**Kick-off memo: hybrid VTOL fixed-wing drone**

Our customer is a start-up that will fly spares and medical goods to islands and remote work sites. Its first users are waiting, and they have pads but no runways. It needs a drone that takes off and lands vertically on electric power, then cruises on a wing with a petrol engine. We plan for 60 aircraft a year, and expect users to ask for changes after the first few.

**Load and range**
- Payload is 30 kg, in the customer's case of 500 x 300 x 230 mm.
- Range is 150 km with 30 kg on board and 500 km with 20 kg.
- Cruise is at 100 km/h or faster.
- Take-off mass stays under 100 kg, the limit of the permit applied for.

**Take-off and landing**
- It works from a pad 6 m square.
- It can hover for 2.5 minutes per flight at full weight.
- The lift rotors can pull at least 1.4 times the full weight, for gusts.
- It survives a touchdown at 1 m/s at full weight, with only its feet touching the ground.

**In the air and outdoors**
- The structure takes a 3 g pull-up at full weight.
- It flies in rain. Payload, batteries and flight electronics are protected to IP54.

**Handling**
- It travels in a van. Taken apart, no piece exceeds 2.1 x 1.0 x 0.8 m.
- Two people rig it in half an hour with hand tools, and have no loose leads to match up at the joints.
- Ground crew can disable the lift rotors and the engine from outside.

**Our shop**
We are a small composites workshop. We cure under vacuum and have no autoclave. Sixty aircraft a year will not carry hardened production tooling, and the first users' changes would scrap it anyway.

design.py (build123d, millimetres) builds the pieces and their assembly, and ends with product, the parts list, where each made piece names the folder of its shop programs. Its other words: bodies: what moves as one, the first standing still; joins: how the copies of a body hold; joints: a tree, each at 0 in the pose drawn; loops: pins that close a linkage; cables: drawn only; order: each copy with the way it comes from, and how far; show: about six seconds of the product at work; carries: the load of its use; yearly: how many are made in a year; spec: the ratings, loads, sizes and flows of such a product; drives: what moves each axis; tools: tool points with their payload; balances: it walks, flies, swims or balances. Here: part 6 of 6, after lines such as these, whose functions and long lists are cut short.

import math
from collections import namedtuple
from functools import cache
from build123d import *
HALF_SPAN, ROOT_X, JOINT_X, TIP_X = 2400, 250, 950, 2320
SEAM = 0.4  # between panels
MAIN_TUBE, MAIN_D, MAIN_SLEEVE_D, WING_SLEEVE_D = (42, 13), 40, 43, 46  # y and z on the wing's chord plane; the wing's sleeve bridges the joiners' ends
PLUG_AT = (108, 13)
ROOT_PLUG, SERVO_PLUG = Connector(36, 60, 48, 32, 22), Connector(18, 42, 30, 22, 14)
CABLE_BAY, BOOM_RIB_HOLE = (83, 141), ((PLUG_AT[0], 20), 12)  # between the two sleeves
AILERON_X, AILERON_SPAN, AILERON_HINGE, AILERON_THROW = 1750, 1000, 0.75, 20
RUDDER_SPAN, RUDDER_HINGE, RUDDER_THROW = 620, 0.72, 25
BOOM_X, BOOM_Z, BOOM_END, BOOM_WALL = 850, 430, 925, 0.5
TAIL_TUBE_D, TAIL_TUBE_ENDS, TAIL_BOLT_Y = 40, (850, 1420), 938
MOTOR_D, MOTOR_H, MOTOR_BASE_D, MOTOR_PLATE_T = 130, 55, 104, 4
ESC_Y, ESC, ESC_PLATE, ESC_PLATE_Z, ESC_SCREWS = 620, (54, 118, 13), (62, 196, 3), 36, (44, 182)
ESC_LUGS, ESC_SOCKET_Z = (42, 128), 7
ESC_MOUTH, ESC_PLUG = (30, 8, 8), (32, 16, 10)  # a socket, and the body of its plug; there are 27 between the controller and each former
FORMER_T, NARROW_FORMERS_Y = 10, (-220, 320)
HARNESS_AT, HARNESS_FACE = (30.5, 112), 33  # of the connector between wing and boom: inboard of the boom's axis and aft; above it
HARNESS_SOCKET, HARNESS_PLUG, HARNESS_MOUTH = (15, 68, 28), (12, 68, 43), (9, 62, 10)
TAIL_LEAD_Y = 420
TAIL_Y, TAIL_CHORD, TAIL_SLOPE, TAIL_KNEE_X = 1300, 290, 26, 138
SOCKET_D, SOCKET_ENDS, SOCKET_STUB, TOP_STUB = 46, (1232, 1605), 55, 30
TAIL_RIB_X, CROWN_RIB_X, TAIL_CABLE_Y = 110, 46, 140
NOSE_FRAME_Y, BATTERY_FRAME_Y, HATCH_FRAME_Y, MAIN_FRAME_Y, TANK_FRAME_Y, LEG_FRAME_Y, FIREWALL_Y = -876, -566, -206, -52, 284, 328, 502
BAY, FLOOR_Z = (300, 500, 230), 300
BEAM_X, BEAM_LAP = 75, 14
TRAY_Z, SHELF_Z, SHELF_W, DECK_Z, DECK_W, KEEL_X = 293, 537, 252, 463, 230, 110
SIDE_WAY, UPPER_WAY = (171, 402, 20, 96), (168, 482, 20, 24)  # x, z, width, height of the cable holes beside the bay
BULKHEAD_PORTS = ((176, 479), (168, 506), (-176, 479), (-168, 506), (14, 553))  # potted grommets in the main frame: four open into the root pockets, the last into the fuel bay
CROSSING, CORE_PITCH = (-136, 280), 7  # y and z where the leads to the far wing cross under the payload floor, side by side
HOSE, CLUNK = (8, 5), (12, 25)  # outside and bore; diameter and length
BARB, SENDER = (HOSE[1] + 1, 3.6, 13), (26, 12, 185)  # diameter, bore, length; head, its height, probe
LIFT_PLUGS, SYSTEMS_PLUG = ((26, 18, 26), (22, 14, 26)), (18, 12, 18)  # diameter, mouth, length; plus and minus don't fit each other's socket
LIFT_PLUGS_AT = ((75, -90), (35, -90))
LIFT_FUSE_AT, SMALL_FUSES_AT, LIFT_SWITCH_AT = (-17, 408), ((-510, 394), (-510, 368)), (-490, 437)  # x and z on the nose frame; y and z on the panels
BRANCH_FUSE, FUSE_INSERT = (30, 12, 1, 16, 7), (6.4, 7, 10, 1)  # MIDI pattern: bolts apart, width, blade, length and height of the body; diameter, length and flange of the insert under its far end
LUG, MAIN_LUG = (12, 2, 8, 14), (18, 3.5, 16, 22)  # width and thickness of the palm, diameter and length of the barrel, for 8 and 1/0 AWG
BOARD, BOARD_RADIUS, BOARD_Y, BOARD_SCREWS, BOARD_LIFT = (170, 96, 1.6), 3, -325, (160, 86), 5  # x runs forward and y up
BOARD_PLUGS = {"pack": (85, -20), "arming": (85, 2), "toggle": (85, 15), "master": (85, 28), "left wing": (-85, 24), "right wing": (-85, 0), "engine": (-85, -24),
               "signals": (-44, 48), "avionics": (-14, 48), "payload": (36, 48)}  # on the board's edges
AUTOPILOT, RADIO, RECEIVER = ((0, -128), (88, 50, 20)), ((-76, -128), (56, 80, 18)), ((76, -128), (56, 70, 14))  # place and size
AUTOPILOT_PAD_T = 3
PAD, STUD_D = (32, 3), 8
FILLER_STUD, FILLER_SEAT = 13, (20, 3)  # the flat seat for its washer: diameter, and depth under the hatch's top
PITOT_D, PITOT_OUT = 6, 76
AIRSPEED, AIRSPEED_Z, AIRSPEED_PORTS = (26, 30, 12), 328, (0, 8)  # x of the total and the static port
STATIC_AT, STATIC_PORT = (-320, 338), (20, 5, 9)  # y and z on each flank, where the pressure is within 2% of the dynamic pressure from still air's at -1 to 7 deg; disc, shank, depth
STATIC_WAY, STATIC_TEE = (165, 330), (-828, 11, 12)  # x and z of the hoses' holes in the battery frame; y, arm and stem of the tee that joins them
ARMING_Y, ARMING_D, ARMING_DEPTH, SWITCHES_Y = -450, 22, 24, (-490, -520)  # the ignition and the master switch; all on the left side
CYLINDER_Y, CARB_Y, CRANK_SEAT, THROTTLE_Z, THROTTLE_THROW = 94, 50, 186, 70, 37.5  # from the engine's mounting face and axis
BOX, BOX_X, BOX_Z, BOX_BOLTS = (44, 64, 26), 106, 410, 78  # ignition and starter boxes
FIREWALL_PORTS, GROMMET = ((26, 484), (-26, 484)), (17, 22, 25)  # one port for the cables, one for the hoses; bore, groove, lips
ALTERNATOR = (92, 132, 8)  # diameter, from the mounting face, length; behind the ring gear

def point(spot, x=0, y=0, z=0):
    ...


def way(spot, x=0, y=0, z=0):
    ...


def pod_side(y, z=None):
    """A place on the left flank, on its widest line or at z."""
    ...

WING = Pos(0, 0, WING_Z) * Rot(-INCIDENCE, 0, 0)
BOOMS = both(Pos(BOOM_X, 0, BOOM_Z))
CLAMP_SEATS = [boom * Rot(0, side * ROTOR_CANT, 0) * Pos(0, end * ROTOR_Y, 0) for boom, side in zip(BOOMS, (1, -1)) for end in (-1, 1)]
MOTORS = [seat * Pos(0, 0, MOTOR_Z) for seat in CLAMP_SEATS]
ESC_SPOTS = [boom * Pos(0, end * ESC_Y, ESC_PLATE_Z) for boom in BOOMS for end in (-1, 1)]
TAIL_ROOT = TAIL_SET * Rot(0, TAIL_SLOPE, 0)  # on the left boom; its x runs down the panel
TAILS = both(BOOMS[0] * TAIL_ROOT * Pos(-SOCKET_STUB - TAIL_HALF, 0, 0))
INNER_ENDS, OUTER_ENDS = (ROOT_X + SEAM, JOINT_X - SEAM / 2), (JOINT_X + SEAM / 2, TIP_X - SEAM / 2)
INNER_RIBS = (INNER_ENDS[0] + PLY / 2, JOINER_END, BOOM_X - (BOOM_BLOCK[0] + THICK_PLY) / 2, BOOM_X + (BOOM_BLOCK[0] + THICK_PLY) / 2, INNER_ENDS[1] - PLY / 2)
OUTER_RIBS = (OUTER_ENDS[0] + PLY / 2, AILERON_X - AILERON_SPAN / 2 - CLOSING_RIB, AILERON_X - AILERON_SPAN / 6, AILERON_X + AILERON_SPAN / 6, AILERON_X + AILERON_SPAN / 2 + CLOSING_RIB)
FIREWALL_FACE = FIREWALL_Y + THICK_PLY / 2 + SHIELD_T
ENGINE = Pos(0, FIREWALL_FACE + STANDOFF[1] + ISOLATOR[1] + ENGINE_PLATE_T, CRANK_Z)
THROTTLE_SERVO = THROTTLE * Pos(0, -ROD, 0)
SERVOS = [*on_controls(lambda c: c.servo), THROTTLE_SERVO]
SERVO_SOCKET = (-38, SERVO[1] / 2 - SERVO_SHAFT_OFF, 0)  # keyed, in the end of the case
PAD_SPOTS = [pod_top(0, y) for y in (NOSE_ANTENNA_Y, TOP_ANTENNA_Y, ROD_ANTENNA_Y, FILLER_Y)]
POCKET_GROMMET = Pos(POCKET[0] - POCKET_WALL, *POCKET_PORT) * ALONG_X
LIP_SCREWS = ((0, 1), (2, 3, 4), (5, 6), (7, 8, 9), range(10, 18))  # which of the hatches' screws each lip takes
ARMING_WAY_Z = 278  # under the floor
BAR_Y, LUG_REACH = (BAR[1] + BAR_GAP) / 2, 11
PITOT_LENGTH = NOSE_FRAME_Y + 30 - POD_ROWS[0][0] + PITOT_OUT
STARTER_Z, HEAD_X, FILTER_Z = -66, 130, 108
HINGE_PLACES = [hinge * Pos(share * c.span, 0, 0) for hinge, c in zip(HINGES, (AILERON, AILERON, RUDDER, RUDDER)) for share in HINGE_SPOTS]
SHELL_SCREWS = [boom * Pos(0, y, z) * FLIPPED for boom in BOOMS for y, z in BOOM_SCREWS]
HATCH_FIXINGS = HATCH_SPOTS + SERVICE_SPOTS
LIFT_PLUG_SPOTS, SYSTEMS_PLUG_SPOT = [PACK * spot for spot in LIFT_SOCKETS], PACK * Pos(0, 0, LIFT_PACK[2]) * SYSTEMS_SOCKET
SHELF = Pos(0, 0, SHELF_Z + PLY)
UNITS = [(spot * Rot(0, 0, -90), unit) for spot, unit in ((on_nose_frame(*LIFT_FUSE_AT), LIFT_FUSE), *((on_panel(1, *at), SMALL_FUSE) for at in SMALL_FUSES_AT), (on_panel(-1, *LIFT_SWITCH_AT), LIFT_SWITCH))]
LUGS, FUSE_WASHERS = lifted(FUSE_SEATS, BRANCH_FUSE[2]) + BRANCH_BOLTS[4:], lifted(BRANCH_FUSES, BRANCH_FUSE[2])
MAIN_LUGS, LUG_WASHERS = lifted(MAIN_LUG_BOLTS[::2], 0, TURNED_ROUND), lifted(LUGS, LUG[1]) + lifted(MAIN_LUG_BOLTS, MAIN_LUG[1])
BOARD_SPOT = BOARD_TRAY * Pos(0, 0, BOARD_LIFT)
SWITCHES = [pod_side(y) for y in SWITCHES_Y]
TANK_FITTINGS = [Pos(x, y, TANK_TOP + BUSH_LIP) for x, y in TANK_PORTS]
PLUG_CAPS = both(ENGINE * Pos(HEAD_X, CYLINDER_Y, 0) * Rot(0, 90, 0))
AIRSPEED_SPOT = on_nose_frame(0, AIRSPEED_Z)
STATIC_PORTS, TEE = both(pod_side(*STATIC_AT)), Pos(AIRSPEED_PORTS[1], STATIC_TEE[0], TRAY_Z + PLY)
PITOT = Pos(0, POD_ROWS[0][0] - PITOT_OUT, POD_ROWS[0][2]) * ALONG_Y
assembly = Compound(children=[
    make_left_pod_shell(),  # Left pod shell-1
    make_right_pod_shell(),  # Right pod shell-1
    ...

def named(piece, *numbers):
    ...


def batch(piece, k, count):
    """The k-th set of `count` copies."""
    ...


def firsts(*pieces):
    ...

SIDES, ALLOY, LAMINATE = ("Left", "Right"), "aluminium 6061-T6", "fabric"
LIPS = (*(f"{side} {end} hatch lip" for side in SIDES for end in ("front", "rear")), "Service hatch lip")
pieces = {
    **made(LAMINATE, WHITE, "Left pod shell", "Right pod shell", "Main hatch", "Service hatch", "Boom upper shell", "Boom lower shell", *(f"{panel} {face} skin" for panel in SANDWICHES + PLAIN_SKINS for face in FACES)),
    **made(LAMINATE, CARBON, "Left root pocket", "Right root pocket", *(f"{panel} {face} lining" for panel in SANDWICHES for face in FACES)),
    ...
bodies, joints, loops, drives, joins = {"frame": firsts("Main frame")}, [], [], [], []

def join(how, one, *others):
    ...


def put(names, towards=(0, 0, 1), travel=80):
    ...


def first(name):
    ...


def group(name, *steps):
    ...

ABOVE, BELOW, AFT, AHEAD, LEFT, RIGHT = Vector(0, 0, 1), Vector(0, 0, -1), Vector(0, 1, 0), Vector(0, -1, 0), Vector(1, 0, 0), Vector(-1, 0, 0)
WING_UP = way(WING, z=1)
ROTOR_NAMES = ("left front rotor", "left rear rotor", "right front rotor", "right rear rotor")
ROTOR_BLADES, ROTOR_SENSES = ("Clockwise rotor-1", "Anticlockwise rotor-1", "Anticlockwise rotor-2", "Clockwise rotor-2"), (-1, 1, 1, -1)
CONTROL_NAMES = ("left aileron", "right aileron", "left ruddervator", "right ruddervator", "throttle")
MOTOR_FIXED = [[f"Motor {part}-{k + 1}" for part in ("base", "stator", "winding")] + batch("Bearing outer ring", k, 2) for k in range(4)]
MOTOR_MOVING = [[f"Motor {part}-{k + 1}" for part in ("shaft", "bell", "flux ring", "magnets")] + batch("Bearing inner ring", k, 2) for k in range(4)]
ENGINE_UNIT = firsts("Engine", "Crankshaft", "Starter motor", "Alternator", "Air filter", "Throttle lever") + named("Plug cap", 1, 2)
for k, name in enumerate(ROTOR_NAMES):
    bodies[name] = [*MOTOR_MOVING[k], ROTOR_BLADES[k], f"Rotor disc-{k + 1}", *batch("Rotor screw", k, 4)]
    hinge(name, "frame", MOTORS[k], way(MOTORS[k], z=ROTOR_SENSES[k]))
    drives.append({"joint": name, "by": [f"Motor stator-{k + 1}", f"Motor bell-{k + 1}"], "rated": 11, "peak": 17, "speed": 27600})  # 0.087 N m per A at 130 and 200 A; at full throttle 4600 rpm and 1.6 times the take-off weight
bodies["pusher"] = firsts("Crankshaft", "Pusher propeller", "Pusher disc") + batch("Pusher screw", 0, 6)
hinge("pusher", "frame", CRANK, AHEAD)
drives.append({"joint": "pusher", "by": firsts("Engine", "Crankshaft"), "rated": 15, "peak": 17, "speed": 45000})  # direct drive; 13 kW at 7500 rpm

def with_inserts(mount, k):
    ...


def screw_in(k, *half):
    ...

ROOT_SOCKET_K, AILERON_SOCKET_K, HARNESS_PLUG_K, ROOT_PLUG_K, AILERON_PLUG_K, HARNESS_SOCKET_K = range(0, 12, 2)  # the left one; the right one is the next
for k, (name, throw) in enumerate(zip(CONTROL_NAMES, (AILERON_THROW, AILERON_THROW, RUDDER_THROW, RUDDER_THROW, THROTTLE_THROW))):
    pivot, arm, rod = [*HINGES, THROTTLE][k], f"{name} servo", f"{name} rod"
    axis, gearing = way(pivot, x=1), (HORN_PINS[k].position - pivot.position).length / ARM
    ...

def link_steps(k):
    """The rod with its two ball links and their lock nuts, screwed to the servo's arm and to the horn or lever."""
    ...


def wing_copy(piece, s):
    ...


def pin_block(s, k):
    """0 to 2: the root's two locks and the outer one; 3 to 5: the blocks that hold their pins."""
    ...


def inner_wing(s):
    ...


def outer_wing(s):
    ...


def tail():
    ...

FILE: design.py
def boom(s):
    tube_copy, upper, lower = (wing_copy(piece, s) for piece in ("Boom tube", "Boom upper shell", "Boom lower shell"))
    wide, narrow, saddles = batch("Wide former", s, 4), batch("Narrow former", s, 2), batch("Wing saddle", s, 2)
    shell_inserts, plate_inserts = batch("Shell insert", s, 6), batch("Plate insert", s, 8)
    bracket, harness, laps = wing_copy("Plug bracket", s), wing_copy("Harness plug", s), batch("Boom lap", s, 2)
    join("glue", tube_copy, *wide, *narrow, *saddles, bracket, wing_copy("Boom socket", s))
    join("glue", upper, *wide, *narrow, *laps)
    for former, insert in (*zip(wide + narrow, shell_inserts), *((wide[k // 4 * 2 + k % 2], insert) for k, insert in enumerate(plate_inserts))):
        join("press", former, insert)  # all inserts are set with heat
    steps = [first(tube_copy), put([saddles[0], narrow[0], *wide[:2]], AHEAD, 800), put([saddles[1], narrow[1], *wide[2:]], AFT, 760), put(wing_copy("Boom socket", s), AFT, 130),
             with_inserts(bracket, HARNESS_PLUG_K + s), put(f"@{bracket.lower()}"), put(shell_inserts, BELOW, 10), put(plate_inserts, ABOVE, 10), put(upper), put(laps, BELOW, 50), *screw_in(HARNESS_PLUG_K + s, harness)]
    for k in (2 * s, 2 * s + 1):
        up, name = way(MOTORS[k], z=1), f"controller {k + 1}"
        for half in (*batch("Motor cradle", k, 2), *batch("Clamp cap", k, 2)):
            join("clamp", half, tube_copy)
        for cradle, dowel in zip(batch("Motor cradle", k, 2), batch("Cradle dowel", k, 2)):
            join("press", cradle, dowel)
        steps += [group(f"motor {k + 1}", first(f"Motor plate-{k + 1}"), put(batch("Motor cradle", k, 2), -up), put(batch("Cradle dowel", k, 2), BELOW, 10), put(batch("Cradle screw", k, 4), up, 20), put(MOTOR_FIXED[k] + MOTOR_MOVING[k], up), put(batch("Motor screw", k, 4), -up, 20)),
                  put(f"@motor {k + 1}"), put(batch("Clamp cap", k, 2), -up), put(batch("Clamp screw", k, 4), -up),
                  group(name, first(f"Controller plate-{k + 1}"), put(f"Speed controller-{k + 1}", BELOW, 20), put(batch("Controller screw", k, 2), BELOW, 10),
                        put(f"Controller plug-{2 * k + 1}", AHEAD, 10), put(f"Controller plug-{2 * k + 2}", AFT, 10)),
                  put(f"@{name}"), put(batch("Plate screw", k, 4), ABOVE, 12)]
    return group(f"{SIDES[s].lower()} boom", *steps, put(lower, BELOW), put(batch("Shell screw", s, 6), BELOW, 10))


def fix_unit(k, wall, unit):
    """A fuse holder or the lift switch, on its two nut plates."""
    out, nuts = way(UNITS[k][0], z=1), batch("Fuse nut plate", k, 2)
    join("glue", wall, *nuts)
    return [put(nuts, -out, 10), put(unit, out, 30), put(batch("Fuse screw", k, 2), out, 30)]


def bar_panel():
    bars, lugs = named("Bus bar", 1, 2), batch("Cable lug", 0, 8) + named("Main lug", 1, 2)
    join("glue", "Bar panel-1", "Bar holder-1")
    inserts = batch("Bar insert", 0, 6) + batch("Fuse insert", 0, 4)
    join("press", "Bar holder-1", *inserts)
    steps = [first("Bar panel-1"), *fix_unit(3, "Bar panel-1", "Lift switch-1"), put("Bar holder-1", LEFT, 30), put(inserts, LEFT, 25)]
    for k, pole in enumerate(("plus bar", "minus bar")):
        nuts = batch("Lug nut", k, 4) + batch("Lug nut", 4 + k, 2)
        join("press", bars[k], *nuts)
        steps += [group(pole, first(bars[k]), put(nuts, RIGHT, 10)), put(f"@{pole}", LEFT, 30)]
    return group("bar panel", *steps, put(batch("Branch fuse", 0, 4), LEFT, 30), put(lugs + batch("Bar screw", 0, 4), LEFT, 30), put(batch("Lug washer", 0, 16), LEFT, 20),
                 put(batch("Lug screw", 0, 12) + batch("Branch fuse screw", 0, 4), LEFT, 25),
                 put("Bar cover-1", LEFT, 10), put(named("Bar screw", 5, 6), LEFT, 12))


def board_panel():
    join("glue", "Board panel-1", "Board tray-1")
    join("press", "Board tray-1", *batch("Board insert", 0, 8))
    return group("board panel", first("Board panel-1"), *fix_unit(1, "Board panel-1", "Systems fuse-1"), *fix_unit(2, "Board panel-1", "Starter fuse-1"), put("Board tray-1", RIGHT, 30), put(batch("Board insert", 0, 8), RIGHT, 25),
                 put("Power board-1", RIGHT, 30), put(batch("Board screw", 0, 4), RIGHT, 25), put("Board cover-1", RIGHT, 10), put(batch("Board screw", 1, 4), RIGHT, 12))


def fuel_tank():
    fittings = ["Tank fitting-1", "Tank vent-1", "Tank fitting-2", "Fuel sender-1"]
    for k, fitting in enumerate(fittings):
        join("press", f"Tank bush-{k + 1}", fitting)
    join("press", "Tank fitting-2", "Clunk line-1")
    for strap_copy in named("Tank strap", 1, 2):
        join("tie", strap_copy, "Tank-1", "Power deck-1")
    return group("tank", first("Tank-1"), {"put": ["Clunk line-1"], "in_place": "threaded"}, put(batch("Tank bush", 0, 4), ABOVE, 10), put(fittings[:3], ABOVE, 30), put(fittings[3], ABOVE, 200))


def screw_bridge(k, out):
    """Through the k-th web or frame from its outer side, while its bond is wet; the epoxy fills the holes round the screws."""
    return put(batch("Bridge washer", k, 4), out, 10), put(batch("Bridge screw", k, 4), out, 20)

def pod_frame():
    frames = firsts("Nose frame", "Battery frame", "Hatch frame", "Main frame", "Tank frame", "Leg frame", "Firewall")
    (nose, battery, hatch, main, tank, leg, _), webs = frames, firsts("Fore leg web", "Aft leg web")
    beams, keels, ribs, sleeves = named("Floor beam", 1, 2), named("Keel", 1, 2), named("Pod rib", 1, 2), firsts("Pod main sleeve", "Pod rear sleeve")
    rails, shelf_units, grommets = named("Shelf rail", 1, 2), firsts("Autopilot pad", "Telemetry radio", "Satellite receiver"), named("Grommet", 3, 4, 5, 6, 7)
    for s, side in enumerate(SIDES):
        shell, pocket = firsts(f"{side} pod shell", f"{side} root pocket")
        join("glue", shell, *frames, *webs, ribs[s], beams[s], wing_copy("Battery beam", s), *firsts(*LIPS[2 * s:2 * s + 2], LIPS[-1], "Belly lap", "Spine lap", "Firewall collar"))
        join("glue", pocket, shell, main, ribs[s])
        join("glue", shell, wing_copy("Static port", s), *named("Deck pad", 1, 2), "Nose pad-1")
        join("glue", beams[s], battery, hatch, main, "Payload floor-1", *webs)
        join("glue", wing_copy("Battery beam", s), battery, "Battery tray-1")
        join("glue", rails[s], hatch, main, *batch("Shelf nut plate", s, 2))
        join("glue", keels[s], main, tank, "Power deck-1", *sleeves)
        join("glue", ribs[s], main, *sleeves, pin_block(s, 0), pin_block(s, 1), wing_copy("Root mount", s))
    for frame in (battery, hatch):
        join("glue", frame, *firsts("Payload floor", "Board panel", "Bar panel"))
    join("glue", "Battery tray-1", nose, battery, "Battery cleat-1", "Static tee-1")
    join("glue", main, "Payload floor-1", *grommets)
    join("glue", "Avionics shelf-1", *shelf_units)  # radio and receiver sit on hook-and-loop tape, the autopilot on adhesive foam
    join("glue", "Autopilot pad-1", "Autopilot-1")
    join("glue", "Power deck-1", main, tank, *named("Tank pad", 1, 2))
    join("glue", tank, "Leg bridge-2", "Tank frame edging-1")
    join("glue", leg, "Leg bridge-2", "Leg frame edging-1")
    join("glue", nose, "Airspeed sensor-1", "Pitot tube-1")
    for web in webs:
        join("glue", web, "Leg bridge-1", "Payload floor-1")
    for strap_copy in named("Payload strap", 1, 2):
        join("tie", strap_copy, "Payload floor-1")
    return [first(hatch), {"put": beams, "path": [[0, 0, 60], [0, -200, 0]]}, put(webs), put("Leg bridge-1"), *screw_bridge(0, AHEAD), *screw_bridge(1, AFT),
            put("Payload floor-1", AHEAD, 230), put(rails, AFT, 20), put(batch("Shelf nut plate", 0, 4), ABOVE, 10),
            put(main, AFT, 20), put(grommets, AFT, 15), board_panel(), put("@board panel", AHEAD, 20), bar_panel(), put("@bar panel", AHEAD, 20), put(battery, AHEAD, 20), {"put": named("Payload strap", 1, 2), "in_place": "threaded"},
            put("Battery tray-1", AHEAD, 20), put(named("Battery beam", 1, 2), AHEAD, 20), put(firsts("Battery cleat", "Static tee")),
            group("nose frame", first(nose), *fix_unit(0, nose, "Lift fuse-1"), put("Airspeed sensor-1", AFT, 20), put("Pitot tube-1", AFT, 215)), put("@nose frame", AHEAD, 40),
            put("Power deck-1", AFT, 20), put(keels, AFT, 20), put(named("Tank pad", 1, 2), BELOW, 20), fuel_tank(), put("@tank", BELOW, 240),
            group("tank frame", first(tank), put("Tank frame edging-1", AFT, 20), put("Leg bridge-2", AFT, 20), *screw_bridge(2, AHEAD)), put("@tank frame", AFT, 230), {"put": named("Tank strap", 1, 2), "in_place": "threaded"},
            group("leg frame", first(leg), put("Leg frame edging-1", AFT, 20)), put("@leg frame", AFT, 190), *screw_bridge(3, AFT), put("Belly lap-1", BELOW), put(sleeves, LEFT, 380),
            group("avionics", first("Avionics shelf-1"), put(shelf_units), put("Autopilot-1")), put("@avionics", BELOW, 100), put(batch("Shelf screw", 0, 4), BELOW, 20)]


def pod_side_steps(s, pocket_steps=(), fittings=()):
    """A root pocket, and the shell that closes over it and the frames; then the rib that shuts its wing root."""
    side, out, mount = SIDES[s].lower(), (LEFT, RIGHT)[s], wing_copy("Root mount", s)
    shell, pocket = firsts(f"{SIDES[s]} pod shell", f"{SIDES[s]} root pocket")
    return [put(pocket, out, 120), *pocket_steps, group(f"{side} shell", first(shell), put(wing_copy("Static port", s), way(STATIC_PORTS[s], z=1), 15), *fittings), put(f"@{side} shell", out, 260),
            group(f"{side} pod rib", first(wing_copy("Pod rib", s)), put([pin_block(s, 0), pin_block(s, 1)], -out, 30), with_inserts(mount, ROOT_SOCKET_K + s), put(f"@{mount.lower()}", -out, 20)),
            put(f"@{side} pod rib", out, 50), *screw_in(ROOT_SOCKET_K + s, wing_copy("Root socket", s))]


def pod_skin():
    join("glue", "Left root pocket-1", "Pocket grommet-1")
    join("glue", "Firewall-1", "Heat shield-1", "Firewall collar-1", *batch("Box nut plate", 0, 4))
    join("glue", "Left pod shell-1", "Right pod shell-1", "Arming socket-1")  # the socket is bedded in sealant and held by its nut
    legs = named("Front leg", 1, 2) + named("Rear leg", 1, 2)
    for k, leg in enumerate(legs):
        join("glue", leg, wing_copy("Sole", k))
    fittings = list(zip(PAD_SPOTS, ("Nose pad-1", *named("Deck pad", 1, 2)), (*named("Helical antenna", 1, 2), "Rod antenna-1")))
    for _, pad, fitting in fittings:
        join("glue", pad, fitting)
    lips = []
    for piece, screws in zip(LIPS, LIP_SCREWS):
        join("glue", f"{piece}-1", *(f"Hatch nut plate-{k + 1}" for k in screws))
        lips.append(group(piece.lower(), first(f"{piece}-1"), *(put(f"Hatch nut plate-{k + 1}", way(HATCH_FIXINGS[k], z=-1), 15) for k in screws)))
    for one, other in ((0, 1), (1, 3), (3, 2), (2, 0)):
        join("glue", *firsts(LIPS[one], LIPS[other]))
    arming = way(pod_side(ARMING_Y), z=1)
    switches = (step for k, (switch, spot) in enumerate(zip(firsts("Ignition switch", "Master switch"), SWITCHES)) for step in (put(switch, way(spot, z=-1), 30), put(f"Switch nut-{k + 1}", way(spot, z=1), 20)))
    return [group("firewall", first("Firewall-1"), put("Heat shield-1", AFT), put(named("Grommet", 1, 2), AFT, 15), put("Firewall collar-1", AHEAD),
                  put(batch("Firewall washer", 0, 4) + batch("Box nut plate", 0, 4), AHEAD), put(batch("Firewall screw", 0, 4), AHEAD),
                  put(batch("Engine standoff", 0, 4) + firsts("Ignition box", "Starter controller"), AFT), put(batch("Isolator", 0, 4) + batch("Box screw", 0, 4), AFT)),
            *lips, *pod_side_steps(0, [put("Pocket grommet-1", LEFT, 15)], switches), put("Spine lap-1", BELOW, 10), put("@firewall", RIGHT, 200), *(put(f"@{piece.lower()}", RIGHT, 220) for piece in LIPS), *pod_side_steps(1),
            put(firsts("Arming socket", "Arming plug"), arming, 50), put("Arming nut-1", -arming, 45),
            *(put(piece, way(spot, z=1), 20) for spot, *pair in fittings for piece in pair),
            put(legs[::2], LEFT, 180), put(legs[1::2], RIGHT, 180), put(batch("Sole", 0, 4), BELOW, 10), put(batch("Leg screw", 0, 8), BELOW, 60)]


def power_plant():
    return [group("engine", first("Engine plate-1"), put(ENGINE_UNIT, AFT), put(batch("Engine screw", 0, 4), AHEAD, 20), put(["Servo-5", "Servo arm-5"], AFT, 30), put(batch("Throttle servo screw", 0, 4), AFT, 12), *link_steps(4)),
            put("@engine", AFT), put(batch("Isolator screw", 0, 4), AFT, 14), put(named("Muffler", 1, 2)), put(batch("Muffler screw", 0, 4), ABOVE, 30)]


def rigging():
    """Wings, booms, tail, propellers and batteries. Each joint closes its own connector as it goes home."""
    steps = [put("Main joiner-1", LEFT, 900), put("Rear joiner-1", LEFT, 900)]
    for s, out in enumerate((LEFT, RIGHT)):
        side, locks = SIDES[s].lower(), named("Short bush", 3 * s + 1, 3 * s + 2)
        steps += [inner_wing(s), put(f"@{side} inner wing", out, 400), put(locks, WING_UP, 40), put(named("Wing screw", 3 * s + 1, 3 * s + 2), WING_UP, 45),
                  boom(s), put(f"@{side} boom", BELOW, 90), put([wing_copy("Boom screw", s), wing_copy("Rear boom screw", s)]),
                  outer_wing(s), put(f"@{side} outer wing", out, 370), put(f"Short bush-{3 * s + 3}", -WING_UP, 40), put(f"Wing screw-{3 * s + 3}", -WING_UP, 45)]
    steps += [tail(), put("@tail", AFT, 130), put(named("Tail bolt", 1, 2)), put(named("Tail nut", 1, 2), BELOW, 20)]
    for k, motor in enumerate(MOTORS):
        steps += [put(names, way(motor, z=1), 35) for names in (ROTOR_BLADES[k], f"Rotor disc-{k + 1}", batch("Rotor screw", k, 4))]
    for strap_copy in named("Battery strap", 1, 2):
        join("tie", strap_copy, *firsts("Battery tray", "Lift battery", "Systems battery"))  # closed by hook and loop
    join("glue", "Service hatch-1", "Deck pad-3", "Filler seat-1", "Service hatch seal-1")
    join("glue", "Main hatch-1", "Main hatch seal-1")
    join("glue", "Payload gate-1", *batch("Gate nut plate", 0, 2))
    filler = way(PAD_SPOTS[3], z=1)
    return [*steps, put("Pusher propeller-1", AFT), put("Pusher disc-1", AFT), put(batch("Pusher screw", 0, 6), AFT),
            group("payload gate", first("Payload gate-1"), put(batch("Gate nut plate", 0, 2), AFT, 10)), put("@payload gate", ABOVE, 300), put(batch("Gate screw", 0, 2), AHEAD, 30), put("Lift battery-1", ABOVE, 300), put("Systems battery-1", ABOVE, 200),
            {"put": named("Battery strap", 1, 2), "in_place": "threaded"}, put(firsts("Lift battery plug", "Lift battery minus plug"), ABOVE, 20), put("Systems battery plug-1", LEFT, 20),
            group("service hatch", first("Service hatch-1"), put("Deck pad-3", filler, 20), put("Filler seat-1", -filler, 20), put("Fuel filler-1", filler, 30), put("Filler washer-1", -filler, 30), put("Filler nut-1", -filler, 30),
                  put("Service hatch seal-1", BELOW)), put("@service hatch", ABOVE, 170),
            group("main hatch", first("Main hatch-1"), put("Main hatch seal-1", BELOW, 170)), put("@main hatch", ABOVE, 170),
            *(put(f"Hatch screw-{k + 1}", way(spot, z=1), 15) for k, spot in enumerate(HATCH_FIXINGS))]


# Sleeves, joiners, pins and saddles are bonded with the mating parts fitted in one jig; the steps show each part by itself
order = [*pod_frame(), *pod_skin(), *power_plant(), *rigging()]


def lead(d, colour, *spots):
    """A cable or hose through these points; a (point, direction) pair fixes its way there."""
    points = [Vector(spot[0] if len(tuple(spot)) == 2 else spot) for spot in spots]
    runs = [(b - a).normalized() for a, b in zip(points, points[1:])]
    ways = [Vector(spot[1]) if len(tuple(spot)) == 2 else a + b for spot, a, b in zip(spots, [runs[0], *runs], [*runs, runs[-1]])]
    return {"d": d, "finish": f"{colour} rubber", "through": [["frame", [round(v, 1) for v in p], [round(v, 3) for v in w.normalized()]] for p, w in zip(points, ways)]}


def twin(cable):
    """A cable of the left side, and its mirror image."""
    return [cable, {**cable, "through": [[body, [-p[0], *p[1:]], [-w[0], *w[1:]]] for body, p, w in cable["through"]]}]


def in_wing(x, y, z):
    return point(WING, x, y, z)


def in_boom(x, y, z):
    return point(BOOMS[0], x, y, z)


def alongside(route, right, up):
    """One core of a bundle that follows the (point, direction) pairs of `route`."""
    def shifted(spot, heading):
        heading = Vector(heading).normalized()
        level = heading.cross(ABOVE).normalized()
        return Vector(spot) + level * right + level.cross(heading) * up, heading
    return [shifted(*pair) for pair in route]


SOCKET_BACK, PLUG_BACK, HARNESS_BACK = ROOT_X - ROOT_PLUG.socket, ROOT_X + SEAM + ROOT_PLUG.plug, BOOM_X - HARNESS_AT[0] - HARNESS_SOCKET[0] / 2
ESC_LEAD_Z, ESC_BACK, CORE = ESC_PLATE_Z - ESC_SOCKET_Z, ESC[1] / 2 + ESC_PLUG[1], 3.4
PLUG_Y, PLUG_Z = PLUG_AT


def along_wing(contact, y, z):
    """From a contact of the root plug to the harness socket; its bow is the slack that lets either out of its mount."""
    y0, z0 = PLUG_Y + contact[0], PLUG_Z + contact[1]
    bow = [(in_wing(PLUG_BACK + 86 * (k + 0.5), y0 + swing, z0), LEFT) for k, swing in enumerate((12, -24, 24, -20))]
    return [(in_wing(PLUG_BACK, y0, z0), LEFT), *bow, (in_wing(INNER_RIBS[1], y0, z0), LEFT), (in_wing(HARNESS_BACK, y, z), LEFT)]


def from_harness(end, z):
    """From the harness plug along the boom's tube toward `end`."""
    return [(in_boom(-HARNESS_AT[0], y, z), AFT * end) for y in (HARNESS_AT[1] + end * HARNESS_PLUG[1] / 2, NARROW_FORMERS_Y[end > 0])]


def to_controller(end, x, z):
    return [(in_boom(-31, end * 400, z), AFT * end), in_boom(0.6 * x - 23, end * 465, 17 + 0.75 * z), (in_boom(x, end * 520, ESC_LEAD_Z), AFT * end), (in_boom(x, end * (ESC_Y - ESC_BACK), ESC_LEAD_Z), AFT * end)]


def to_servo(k, side):
    """The last stretch of a servo's lead, which comes from `side` along the hinge; its loop is the slack that lets the cover down."""
    at = lambda x, y, z, heading=(-side, 0): (point(SERVOS[k], x, y, z), way(SERVOS[k], *heading))
    slack = [at(side * 96, 26, 3), at(side * 68, -2, 3, (0, -1)), at(side * 86, -20, 6, (side, 0)), at(side * 104, -2, 9, (0, 1)), at(side * 72, 30, 9)]
    return [*slack, at(-22 if side > 0 else -54, 30, 4), at(*SERVO_SOCKET, (0, -1))]


def on_unit(k, along, wide=0, high=11.5):
    """A terminal of a fuse holder or of the lift switch, as shares of its half length and half width."""
    spot, ((width, length, _), _) = UNITS[k]
    return point(spot, wide * width / 2, along * length / 2, high)


def lug_end(spot, size):
    return point(spot, LUG_REACH + size[3], 0, size[1] / 2)


def board_pin(plug, along=0):
    """The back of a plug on the board's edge."""
    x, y = BOARD_PLUGS[plug]
    return point(BOARD_SPOT, x + along * (y == BOARD[1] / 2), y + along * (y < BOARD[1] / 2), 5.5)


def on_shelf(unit, x, end, lift=0):
    (x0, y0), size = unit
    return point(SHELF, x0 + x, y0 + end * (size[1] / 2 - 1.5), lift + size[2] / 2)


def on_autopilot(x, end):
    return on_shelf(AUTOPILOT, x, end, AUTOPILOT_PAD_T)


def in_frame(y, side, z, x=0):
    """In a frame's cable way beside the bay."""
    return (side * (SIDE_WAY[0] + x), y, z), AFT


def in_bulkhead(k):
    return (BULKHEAD_PORTS[k][0], MAIN_FRAME_Y, BULKHEAD_PORTS[k][1]), AFT


def under_floor(side, lane):
    """Down one side of the payload bay, through both floor beams and up the other side; lane counts from the front."""
    y, z = CROSSING[0] + (lane - 2) * CORE_PITCH, CROSSING[1]
    half = [(178, 350, (0.25, 1)), (158, 301, (1, 1)), (120, z + 3, (1, 0.25)), (BEAM_X, z, (1, 0))]
    return [*(((side * x, y, high), (-side * out, 0, -up)) for x, high, (out, up) in half), *(((-side * x, y, high), (-side * out, 0, up)) for x, high, (out, up) in reversed(half)), ((-side * 185, y, 435), ABOVE)]


def up_to_shelf(side, x, y, end):
    """From the hatch frame's upper cable way up the wall and over the rail, to the front of a unit."""
    return [((side * x, HATCH_FRAME_Y - 2, UPPER_WAY[1] - (y + 180) * 0.9), AFT), ((side * 164, y, 512), (-0.2 * side, 0, 1)), ((side * 126, y, 556), (-side, 0, 0.35)), ((end.X + side * 24, y, 554), (-side, 0, 0)), (end, AFT)]


def to_firewall(k):
    x, z = FIREWALL_PORTS[k]
    return [((1.5 * x, TANK_FRAME_Y, 500), AFT), ((x, FIREWALL_Y - 8, z), AFT), ((x, FIREWALL_FACE + 1, z), AFT)]


def behind(spot, depth):
    return point(spot, z=-depth)


# Supply rails
#   Lift bus: 14S 24 Ah pack, 52 V, 340 A in hover at 90 kg, 800 A for seconds. A 1/0 AWG pair, side by side, through a 500 A fuse and the lift switch to two covered bars; from them, through a 125 A fuse
#     of its own, an 8 AWG pair (85 A in hover, 200 A for seconds) through the root and harness connectors to each 200 A controller; three 10 AWG phases to each motor. A branch fuse bears 200 A for a minute
#     and opens within a second or two at 450 A, before the main fuse. The cores are silicone in a glass braid. Pulling the arming plug opens the switch and cuts all four motors.
#   Systems bus: 6S 10 Ah pack, 22 V, charged by the engine's 200 W alternator through the regulator in the starter's controller. A 30 A fuse feeds the power board, which the master switch turns on;
#     a 40 A fuse of its own feeds the starter's relay. The relay's coil needs the master switch, the arming plug, the ignition switch and the autopilot's output.
#   Servos: 22 V from the systems bus, 2.5 A each at stall, with a 4 A fuse for each. Four surface servos through the root, harness, aileron and tail connectors; the throttle servo direct.
#   Ignition: 7.4 V, 1.2 A from a fused converter of its own, through a transistor that needs both the ignition switch and the autopilot's output; it opens on loss of power.
#   Avionics rail: 5.3 V, 3 A into each of the autopilot's two supply inputs, one from the power board and one from the lift switch, and from it radio, satellite receiver, airspeed sensor and fuel sender.
#   Payload: 22 V, fused at 5 A, from a socket on the board's upper edge.
#   Signals: the autopilot's outputs pass over the power board into one screened cable to each root connector. It reads voltage and current of both packs, the fuel level, and the engine's speed
#     from the ignition's Hall sensor. The motors are sensorless.
PLUS_Z, MINUS_Z = LIFT_SWITCH_AT[1], 405
cables = [
    lead(14, "red", (point(LIFT_PLUG_SPOTS[0], 0, -LIFT_PLUGS[0][0] / 2, 16), AHEAD), ((LIFT_PLUGS_AT[0][0], -811, 405), AHEAD), (on_unit(0, 1), RIGHT)),
    lead(14, "red", (on_unit(0, -1), RIGHT), ((-132, -800, 420), (-0.55, 1, 0.15)), ((-168.5, -680, 432), AFT), in_frame(BATTERY_FRAME_Y, -1, PLUS_Z, -2.5), (on_unit(3, -1), AFT)),
    lead(14, "red", (on_unit(3, 1), AFT), (lug_end(MAIN_LUGS[0], MAIN_LUG), AFT)),
    lead(14, "black", (point(LIFT_PLUG_SPOTS[1], 0, -LIFT_PLUGS[1][0] / 2, 16), AHEAD), ((-25, -834, 406), RIGHT), ((-59, -834, 406), RIGHT), ((-122, -792, 405), (-0.6, 1, 0)), ((-168.5, -670, 415), AFT),
         in_frame(BATTERY_FRAME_Y + 12, -1, MINUS_Z + 1, -2.5), ((-168.5, -450, MINUS_Z), AFT), (lug_end(MAIN_LUGS[1], MAIN_LUG), AFT)),
]

# The four cores to a wing lie in a square, like poles across from each other, so that their fields cancel at the compass.
OVER_SLEEVE = lambda side: [in_bulkhead(2 - side), ((side * 166, MAIN_TUBE[0], 525), AFT), ((side * 184, 94, 504), (0.7 * side, 0.6, -0.5))]
for lane, (aft, end, x, z) in enumerate(((-1, -1, -11, -6), (1, -1, -3, 2), (1, 1, -11, -6), (-1, 1, -3, 2))):
    colour, contact = "red" if aft == end else "black", (8 * aft, 7 * end)
    for side, height in ((1, 398), (-1, 430)):
        lug = lug_end(LUGS[(1 - side) + (end > 0) if colour == "red" else 7 - (1 - side) - (end > 0)], LUG)
        cores = alongside([in_frame(HATCH_FRAME_Y, -1, height), *OVER_SLEEVE(side)], -side * aft * CORE, end * CORE)
        if side > 0:
            cores[1:1] = under_floor(-1, lane)
        start = [lug] if colour == "red" else [lug, lug + AFT * BRANCH_FUSE[0]]
        crossing = (Vector(-SIDE_WAY[0] + (CORE if colour == "red" else -CORE), (start[-1].Y + HATCH_FRAME_Y) / 2, 0.3 * lug.Z + 0.7 * cores[0][0].Z), (0, 1, (cores[0][0].Z - lug.Z) / 80))
        cables.append(lead(6.5, colour, *((spot, AFT) for spot in start), crossing, *cores, (in_wing(side * SOCKET_BACK, PLUG_Y + contact[0], PLUG_Z + contact[1]), LEFT * side)))
    cables += twin(lead(6.5, colour, *along_wing(contact, PLUG_Y + contact[0], 2 + 4 * end)))
    cables += twin(lead(6.5, colour, *from_harness(end, z), *to_controller(end, x, z)))
cables += twin(lead(5, "grey", *along_wing((0, 0), 132, 2)))
for end in (-1, 1):
    cables += twin(lead(2.5, "white", *from_harness(end, 9), *to_controller(end, 6, 9)))
    for x, colour in ((-9, "blue"), (0, "yellow"), (9, "orange")):
        motor_side = point(MOTORS[end > 0], x, -end * math.sqrt((MOTOR_BASE_D / 2) ** 2 - x * x), 3)
        cables += twin(lead(5, colour, (in_boom(x, end * (ESC_Y + ESC_BACK), ESC_LEAD_Z), AFT * end), (in_boom(x, end * 718, ESC_LEAD_Z), AFT * end), (motor_side, (0, end, 0.15))))
cables += twin(lead(4.5, "brown", (in_wing(PLUG_BACK, PLUG_Y, PLUG_Z + 12), LEFT), (in_wing(INNER_RIBS[1], PLUG_Y, 26), LEFT), *((in_wing(x, *BOOM_RIB_HOLE[0]), LEFT) for x in INNER_RIBS[2:4]), (in_wing(INNER_ENDS[1] - SERVO_PLUG.socket, *PLUG_AT), LEFT)))
cables += twin(lead(4.5, "brown", *from_harness(1, 15), (in_boom(-8, TAIL_LEAD_Y - 35, 26.5), (0.4, 1, 0)), (in_boom(0, TAIL_LEAD_Y, 21), (0, 1, -0.5)),
                    (in_boom(0, TAIL_LEAD_Y + 70, 5), AFT), (in_boom(0, TAIL_TUBE_ENDS[0] - 16, 0), AFT)))
for s, side in enumerate((1, -1)):
    flip = lambda p: Vector(side * p.X, p.Y, p.Z)
    up_panel = [(flip(point(BOOMS[0] * TAIL_ROOT, x, TAIL_CABLE_Y, 0)), way(TAILS[s], x=-side)) for x in (-SOCKET_D / 2, -SOCKET_STUB - 45)]
    cables += [lead(4.5, "brown", (flip(in_wing(OUTER_ENDS[0] + SERVO_PLUG.plug, *PLUG_AT)), LEFT * side), flip(in_wing(OUTER_RIBS[1], PLUG_Y, 11)), flip(in_wing(OUTER_RIBS[2], 114, 8)), *to_servo(s, -side)),
               lead(4.5, "brown", (flip(in_boom(0, TAIL_TUBE_ENDS[0] + 12, 0)), AFT), (flip(in_boom(10, TAIL_BOLT_Y, 0)), AFT), (flip(in_boom(0, TAIL_Y + TAIL_CABLE_Y - 24, 0)), AFT), *up_panel, *to_servo(s + 2, side))]

TO_ENGINE = [in_bulkhead(0), (POCKET_GROMMET.position, RIGHT), ((KEEL_X, -8, 502), (-1, 0, 0.25)), ((58, 12, 524), (-0.5, 1, 0.3)), ((48, 60, 527), AFT), *to_firewall(0)]
TO_ROOT = lambda side: [((side * 192, MAIN_TUBE[0], 522), AFT), (in_wing(side * SOCKET_BACK, PLUG_Y - 14, PLUG_Z), LEFT * side)]
ARMING_SPOT, STARTER_FACE, IGNITION_FACE = pod_side(ARMING_Y), BOX_X - BOX[0] / 2, BOX[0] / 2 - BOX_X
cables += [
    *(lead(7, "red", (point(SYSTEMS_PLUG_SPOT, 0, dz, SYSTEMS_PLUG[2]), LEFT), ((168.5, -612, z + 4), (0, 1, -0.15)), (on_unit(k, 1), AFT)) for k, dz, (_, z) in zip((1, 2), (4, -4), SMALL_FUSES_AT)),
    lead(7, "red", (on_unit(1, -1), AFT), (board_pin("pack"), AFT)),
    lead(3, "grey", (behind(SWITCHES[0], 17), RIGHT), ((165, -474, 426), AFT), (board_pin("toggle"), AFT)),
    lead(3, "grey", (behind(SWITCHES[1], 17), RIGHT), ((165, -502, 434), (0, 1, 0.4)), (board_pin("master"), AFT)),
    lead(3, "grey", (behind(ARMING_SPOT, ARMING_DEPTH - 4) + Vector(0, 8, -8), (0, 1, -0.6)), (board_pin("arming"), AFT)),
    lead(3, "grey", (behind(ARMING_SPOT, ARMING_DEPTH - 1.5) - Vector(0, 0, ARMING_D / 2), BELOW), ((177.5, ARMING_Y, 360), BELOW), (157, ARMING_Y, 302), ((BEAM_X + 20, ARMING_Y, ARMING_WAY_Z), RIGHT),
         ((-BEAM_X - 20, ARMING_Y, ARMING_WAY_Z), RIGHT), (-157, ARMING_Y, 302), ((-177.5, ARMING_Y - 6, 360), ABOVE), (on_unit(3, 0.8, 1, 2.5), ABOVE)),
    lead(5, "grey", (board_pin("left wing"), AFT), in_frame(HATCH_FRAME_Y, 1, 440), *alongside([in_bulkhead(0)], 4.5, 3.5), *TO_ROOT(1)),
    lead(5, "grey", (board_pin("right wing"), AFT), in_frame(HATCH_FRAME_Y, 1, 420), *under_floor(1, 4), in_bulkhead(2), *TO_ROOT(-1)),

    lead(7, "red", (on_unit(2, -1), AFT), ((166, -415, 352), AFT), ((166, -255, 352), AFT), in_frame(HATCH_FRAME_Y, 1, 368), *alongside(TO_ENGINE, 3, -3), ((27, 530, 456), BELOW), ((56, 527, 426), LEFT), ((STARTER_FACE, 526, 425), LEFT)),
    lead(4.5, "brown", (board_pin("engine", 5), AFT), in_frame(HATCH_FRAME_Y, 1, 398, 3), *alongside(TO_ENGINE, -0.5, 5.5), ((46, 524, 495), (1, 0, 0.2)), (point(THROTTLE_SERVO, *SERVO_SOCKET), LEFT)),
    lead(4, "orange", (board_pin("engine"), AFT), in_frame(HATCH_FRAME_Y, 1, 392, -3), *alongside(TO_ENGINE, -4.5, 2), ((14, 522, 470), (-0.7, 0, -1)), ((-40, 513, 428), (-1, 0, -0.2)), ((IGNITION_FACE, 518, 425), RIGHT)),
    lead(2.5, "white", (board_pin("engine", -5), AFT), in_frame(HATCH_FRAME_Y, 1, 385, -3), *alongside(TO_ENGINE, -4, -3), ((24, 517, 462), BELOW), ((STARTER_FACE, 512, 412), LEFT)),
    lead(5, "red", ((STARTER_FACE, 520, 400), RIGHT), ((40, 516, 400), RIGHT), ((6, 516, 384), (-0.4, 0.1, -1)), ((0, 536, 366), AFT), (point(ENGINE, 0, 60, STARTER_Z), AFT)),
    lead(5, "yellow", ((BOX_X, FIREWALL_FACE + BOX[2], 392), AFT), ((84, 600, 364), (-0.2, 1, -0.1)), ((62, 656, 372), (-0.3, 1, 0.4)), (point(ENGINE, 35, ALTERNATOR[1] + 3, -30), (-0.8, 0, 0.6))),
    lead(2.5, "black", ((IGNITION_FACE, 524, 400), LEFT), ((-58, 538, 408), AFT), (point(ENGINE, -36, 24, 0), LEFT)),
    lead(6, "grey", ((-BOX_X, FIREWALL_FACE + BOX[2], 422), AFT), (point(PLUG_CAPS[1], 0, -26, 22), AFT)),
    lead(6, "grey", ((-BOX_X, FIREWALL_FACE + BOX[2], 392), AFT), ((-60, 572, 368), LEFT), ((0, 572, 372), LEFT), ((60, 572, 374), LEFT), (130, 580, 404), (point(PLUG_CAPS[0], 0, -26, 22), AFT)),

    lead(6, "grey", (board_pin("signals"), ABOVE), ((168, -250, 484), AFT), *up_to_shelf(1, 168, -180, on_autopilot(30, -1))),
    lead(4, "grey", (board_pin("avionics"), ABOVE), ((168, -285, 491), AFT), *up_to_shelf(1, 168, -187, on_autopilot(14, -1))),
    lead(4.5, "grey", (on_unit(3, 0.5, -1), ABOVE), ((-168, -440, 482), AFT), *up_to_shelf(-1, 168, -180, on_autopilot(-30, -1))),
    lead(4.5, "grey", (point(AIRSPEED_SPOT, -AIRSPEED[0] / 2, 0, 6), RIGHT), (-95, -845, 352), (-152, -790, 400), (-168, -700, 462), ((-181, BATTERY_FRAME_Y, 478), AFT), *up_to_shelf(-1, 168, -187, on_autopilot(-14, -1))),
    lead(2.5, "black", (behind(PAD_SPOTS[0], 8), way(PAD_SPOTS[0], z=-1)), ((10, NOSE_FRAME_Y, 442), AFT), (105, -825, 440), (164, -720, 456), ((181, BATTERY_FRAME_Y, 477), AFT), *up_to_shelf(1, 174, -173, on_shelf(RECEIVER, 12, -1))),
    *(lead(4.5, "grey", (on_autopilot(side * 30, 1), AFT), ((side * 30, -90, 552), AFT), ((side * 46, -76, 550), (side, 0, 0)), (on_shelf(unit, -side * 14, 1), AHEAD)) for side, unit in ((1, RECEIVER), (-1, RADIO))),
    *(lead(2.5, "black", (behind(spot, 8), BELOW), ((side * 14, spot.position.Y + 2, 565), (side, 0.3, 0)), ((side * 56, -86, 564), (side, 1, 0)), ((side * 78, -66, 557), (side, 0, -0.6)), (on_shelf(unit, side * 12, 1), AHEAD))
      for side, spot, unit in ((1, PAD_SPOTS[1], RECEIVER), (-1, PAD_SPOTS[2], RADIO))),
    lead(3, "grey", (on_autopilot(14, 1), AFT), in_bulkhead(4), ((40, 40, 545), (0.4, 1, -0.1)), ((64, 104, 512), (0.1, 0.3, -1)), (point(TANK_FITTINGS[3], z=SENDER[1]), BELOW)),

    lead(4, "white", (point(PITOT, 0, 0, PITOT_LENGTH), AFT), ((0, NOSE_FRAME_Y + 45, 344), BELOW), (point(AIRSPEED_SPOT, AIRSPEED_PORTS[0], 0, AIRSPEED[2] + 5), AHEAD)),
    *(lead(4, "blue", (behind(port, STATIC_PORT[2]), way(port, z=-1)), ((side * 160, STATIC_AT[0] - 22, 340), AHEAD), ((side * STATIC_WAY[0], BATTERY_FRAME_Y + 30, STATIC_WAY[1]), AHEAD), ((side * STATIC_WAY[0], BATTERY_FRAME_Y - 10, STATIC_WAY[1]), AHEAD),
           (side * 138, -730, 324), (side * 90, -814, 310), (point(TEE, side * STATIC_TEE[1], 0, 3), RIGHT * side)) for side, port in zip((1, -1), STATIC_PORTS)),
    lead(4, "blue", (point(TEE, z=STATIC_TEE[2]), ABOVE), (point(AIRSPEED_SPOT, AIRSPEED_PORTS[1], 0, AIRSPEED[2] + 5), AHEAD)),
    lead(HOSE[0], "yellow", (behind(PAD_SPOTS[3], FILLER_STUD + BARB[2] - PAD[1]), BELOW), ((-6, 26, 523), AFT), ((-20, 76, 521), AFT), (point(TANK_FITTINGS[0], z=3 + BARB[2]), BELOW)),
    lead(HOSE[0], "yellow", (point(TANK_FITTINGS[1], z=3 + BARB[2]), ABOVE), ((-64, 145, 510), AFT), *alongside(to_firewall(1), 0, -4.2), ((-24, 531, 455), BELOW), ((-24, 516, 300), BELOW)),
    lead(HOSE[0], "yellow", (point(TANK_FITTINGS[2], z=3 + BARB[2]), ABOVE), ((16, 145, 510), (-0.3, 1, 0)), *alongside(to_firewall(1), 0, 4.2), ((-36, 542, 498), (-0.5, 1, 0.15)), ((-46, 568, 500), AFT), (point(ENGINE, -20, CARB_Y + 4, 80), LEFT)),
]

SPIN = lambda turns: {name: 360 * turns for name in ROTOR_NAMES}
STICKS = lambda roll, left, right: dict(zip(CONTROL_NAMES, (roll * AILERON_THROW, -roll * AILERON_THROW, left * RUDDER_THROW, right * RUDDER_THROW)))

product = {
    "name": "Eagle hybrid VTOL fixed-wing drone",
    "yearly": 60,
    "balances": True,
    "pieces": pieces,
    "bodies": bodies,
    "joins": joins,
    "joints": joints,
    "loops": loops,
    "drives": drives,
    # Take-off mass is 90 kg at most, and the aircraft with its wiring 54: 30 kg of payload with 6 kg of fuel, or 20 with 16. With 30 kg at the bay's middle the centre of gravity is at y = -79,
    # and the ruddervators trim it with 13 deg up at 90 km/h, 7 at 100 and none at 120. Empty with a full tank it is at y = 61, 44 ahead of the neutral point, and takes 11 to 15 deg down.
    # The front rotors carry 46 to 56% of the weight.
    "tools": [{"on": "Payload floor-1", "at": [0, (BATTERY_FRAME_Y + MAIN_FRAME_Y) / 2, FLOOR_Z + BAY[2] / 2], "payload_kg": 30}],
    "carries": [{"on": ["Payload floor-1"], "newtons": 295}],
    "cables": cables,
    "order": order,
    "show": [
        {"move": SPIN(4), "seconds": 1.6, "steady": True},
        {"move": {**SPIN(7), "pusher": 1080, "throttle": THROTTLE_THROW, **STICKS(0, 1, 1)}, "seconds": 1.4, "steady": True},
        {"move": {**SPIN(8), "pusher": 2160, **STICKS(1, -1, -1)}, "seconds": 1.1, "steady": True},
        {"move": {"pusher": 3240, **STICKS(-1, 1, -1)}, "seconds": 1.1, "steady": True},
        {"move": {"pusher": 3960, "throttle": 0, **STICKS(0, 0, 0)}, "seconds": 0.8, "steady": True}],
    "spec": {"size": [2 * HALF_SPAN, 2580 + PITOT_OUT, 795], "grams": 41000 + 7300 + 1350, "volts": 52, "watts": 16000,
             "ip": 54,  # of the pod ahead of the main frame; the fuel bay is vented, and wings and booms are open below and hold only sealed or coated units
             "hot": {muffler: 200 for muffler in named("Muffler", 1, 2)},  # an estimate for aluminium cans in the propeller's inflow
             "flows": [{"of": "petrol", "bar": 0.05, "in": list(point(TANK_FITTINGS[0], z=14)), "out": list(point(TANK_FITTINGS[2], z=14)), "bore": 3.5}]},
}
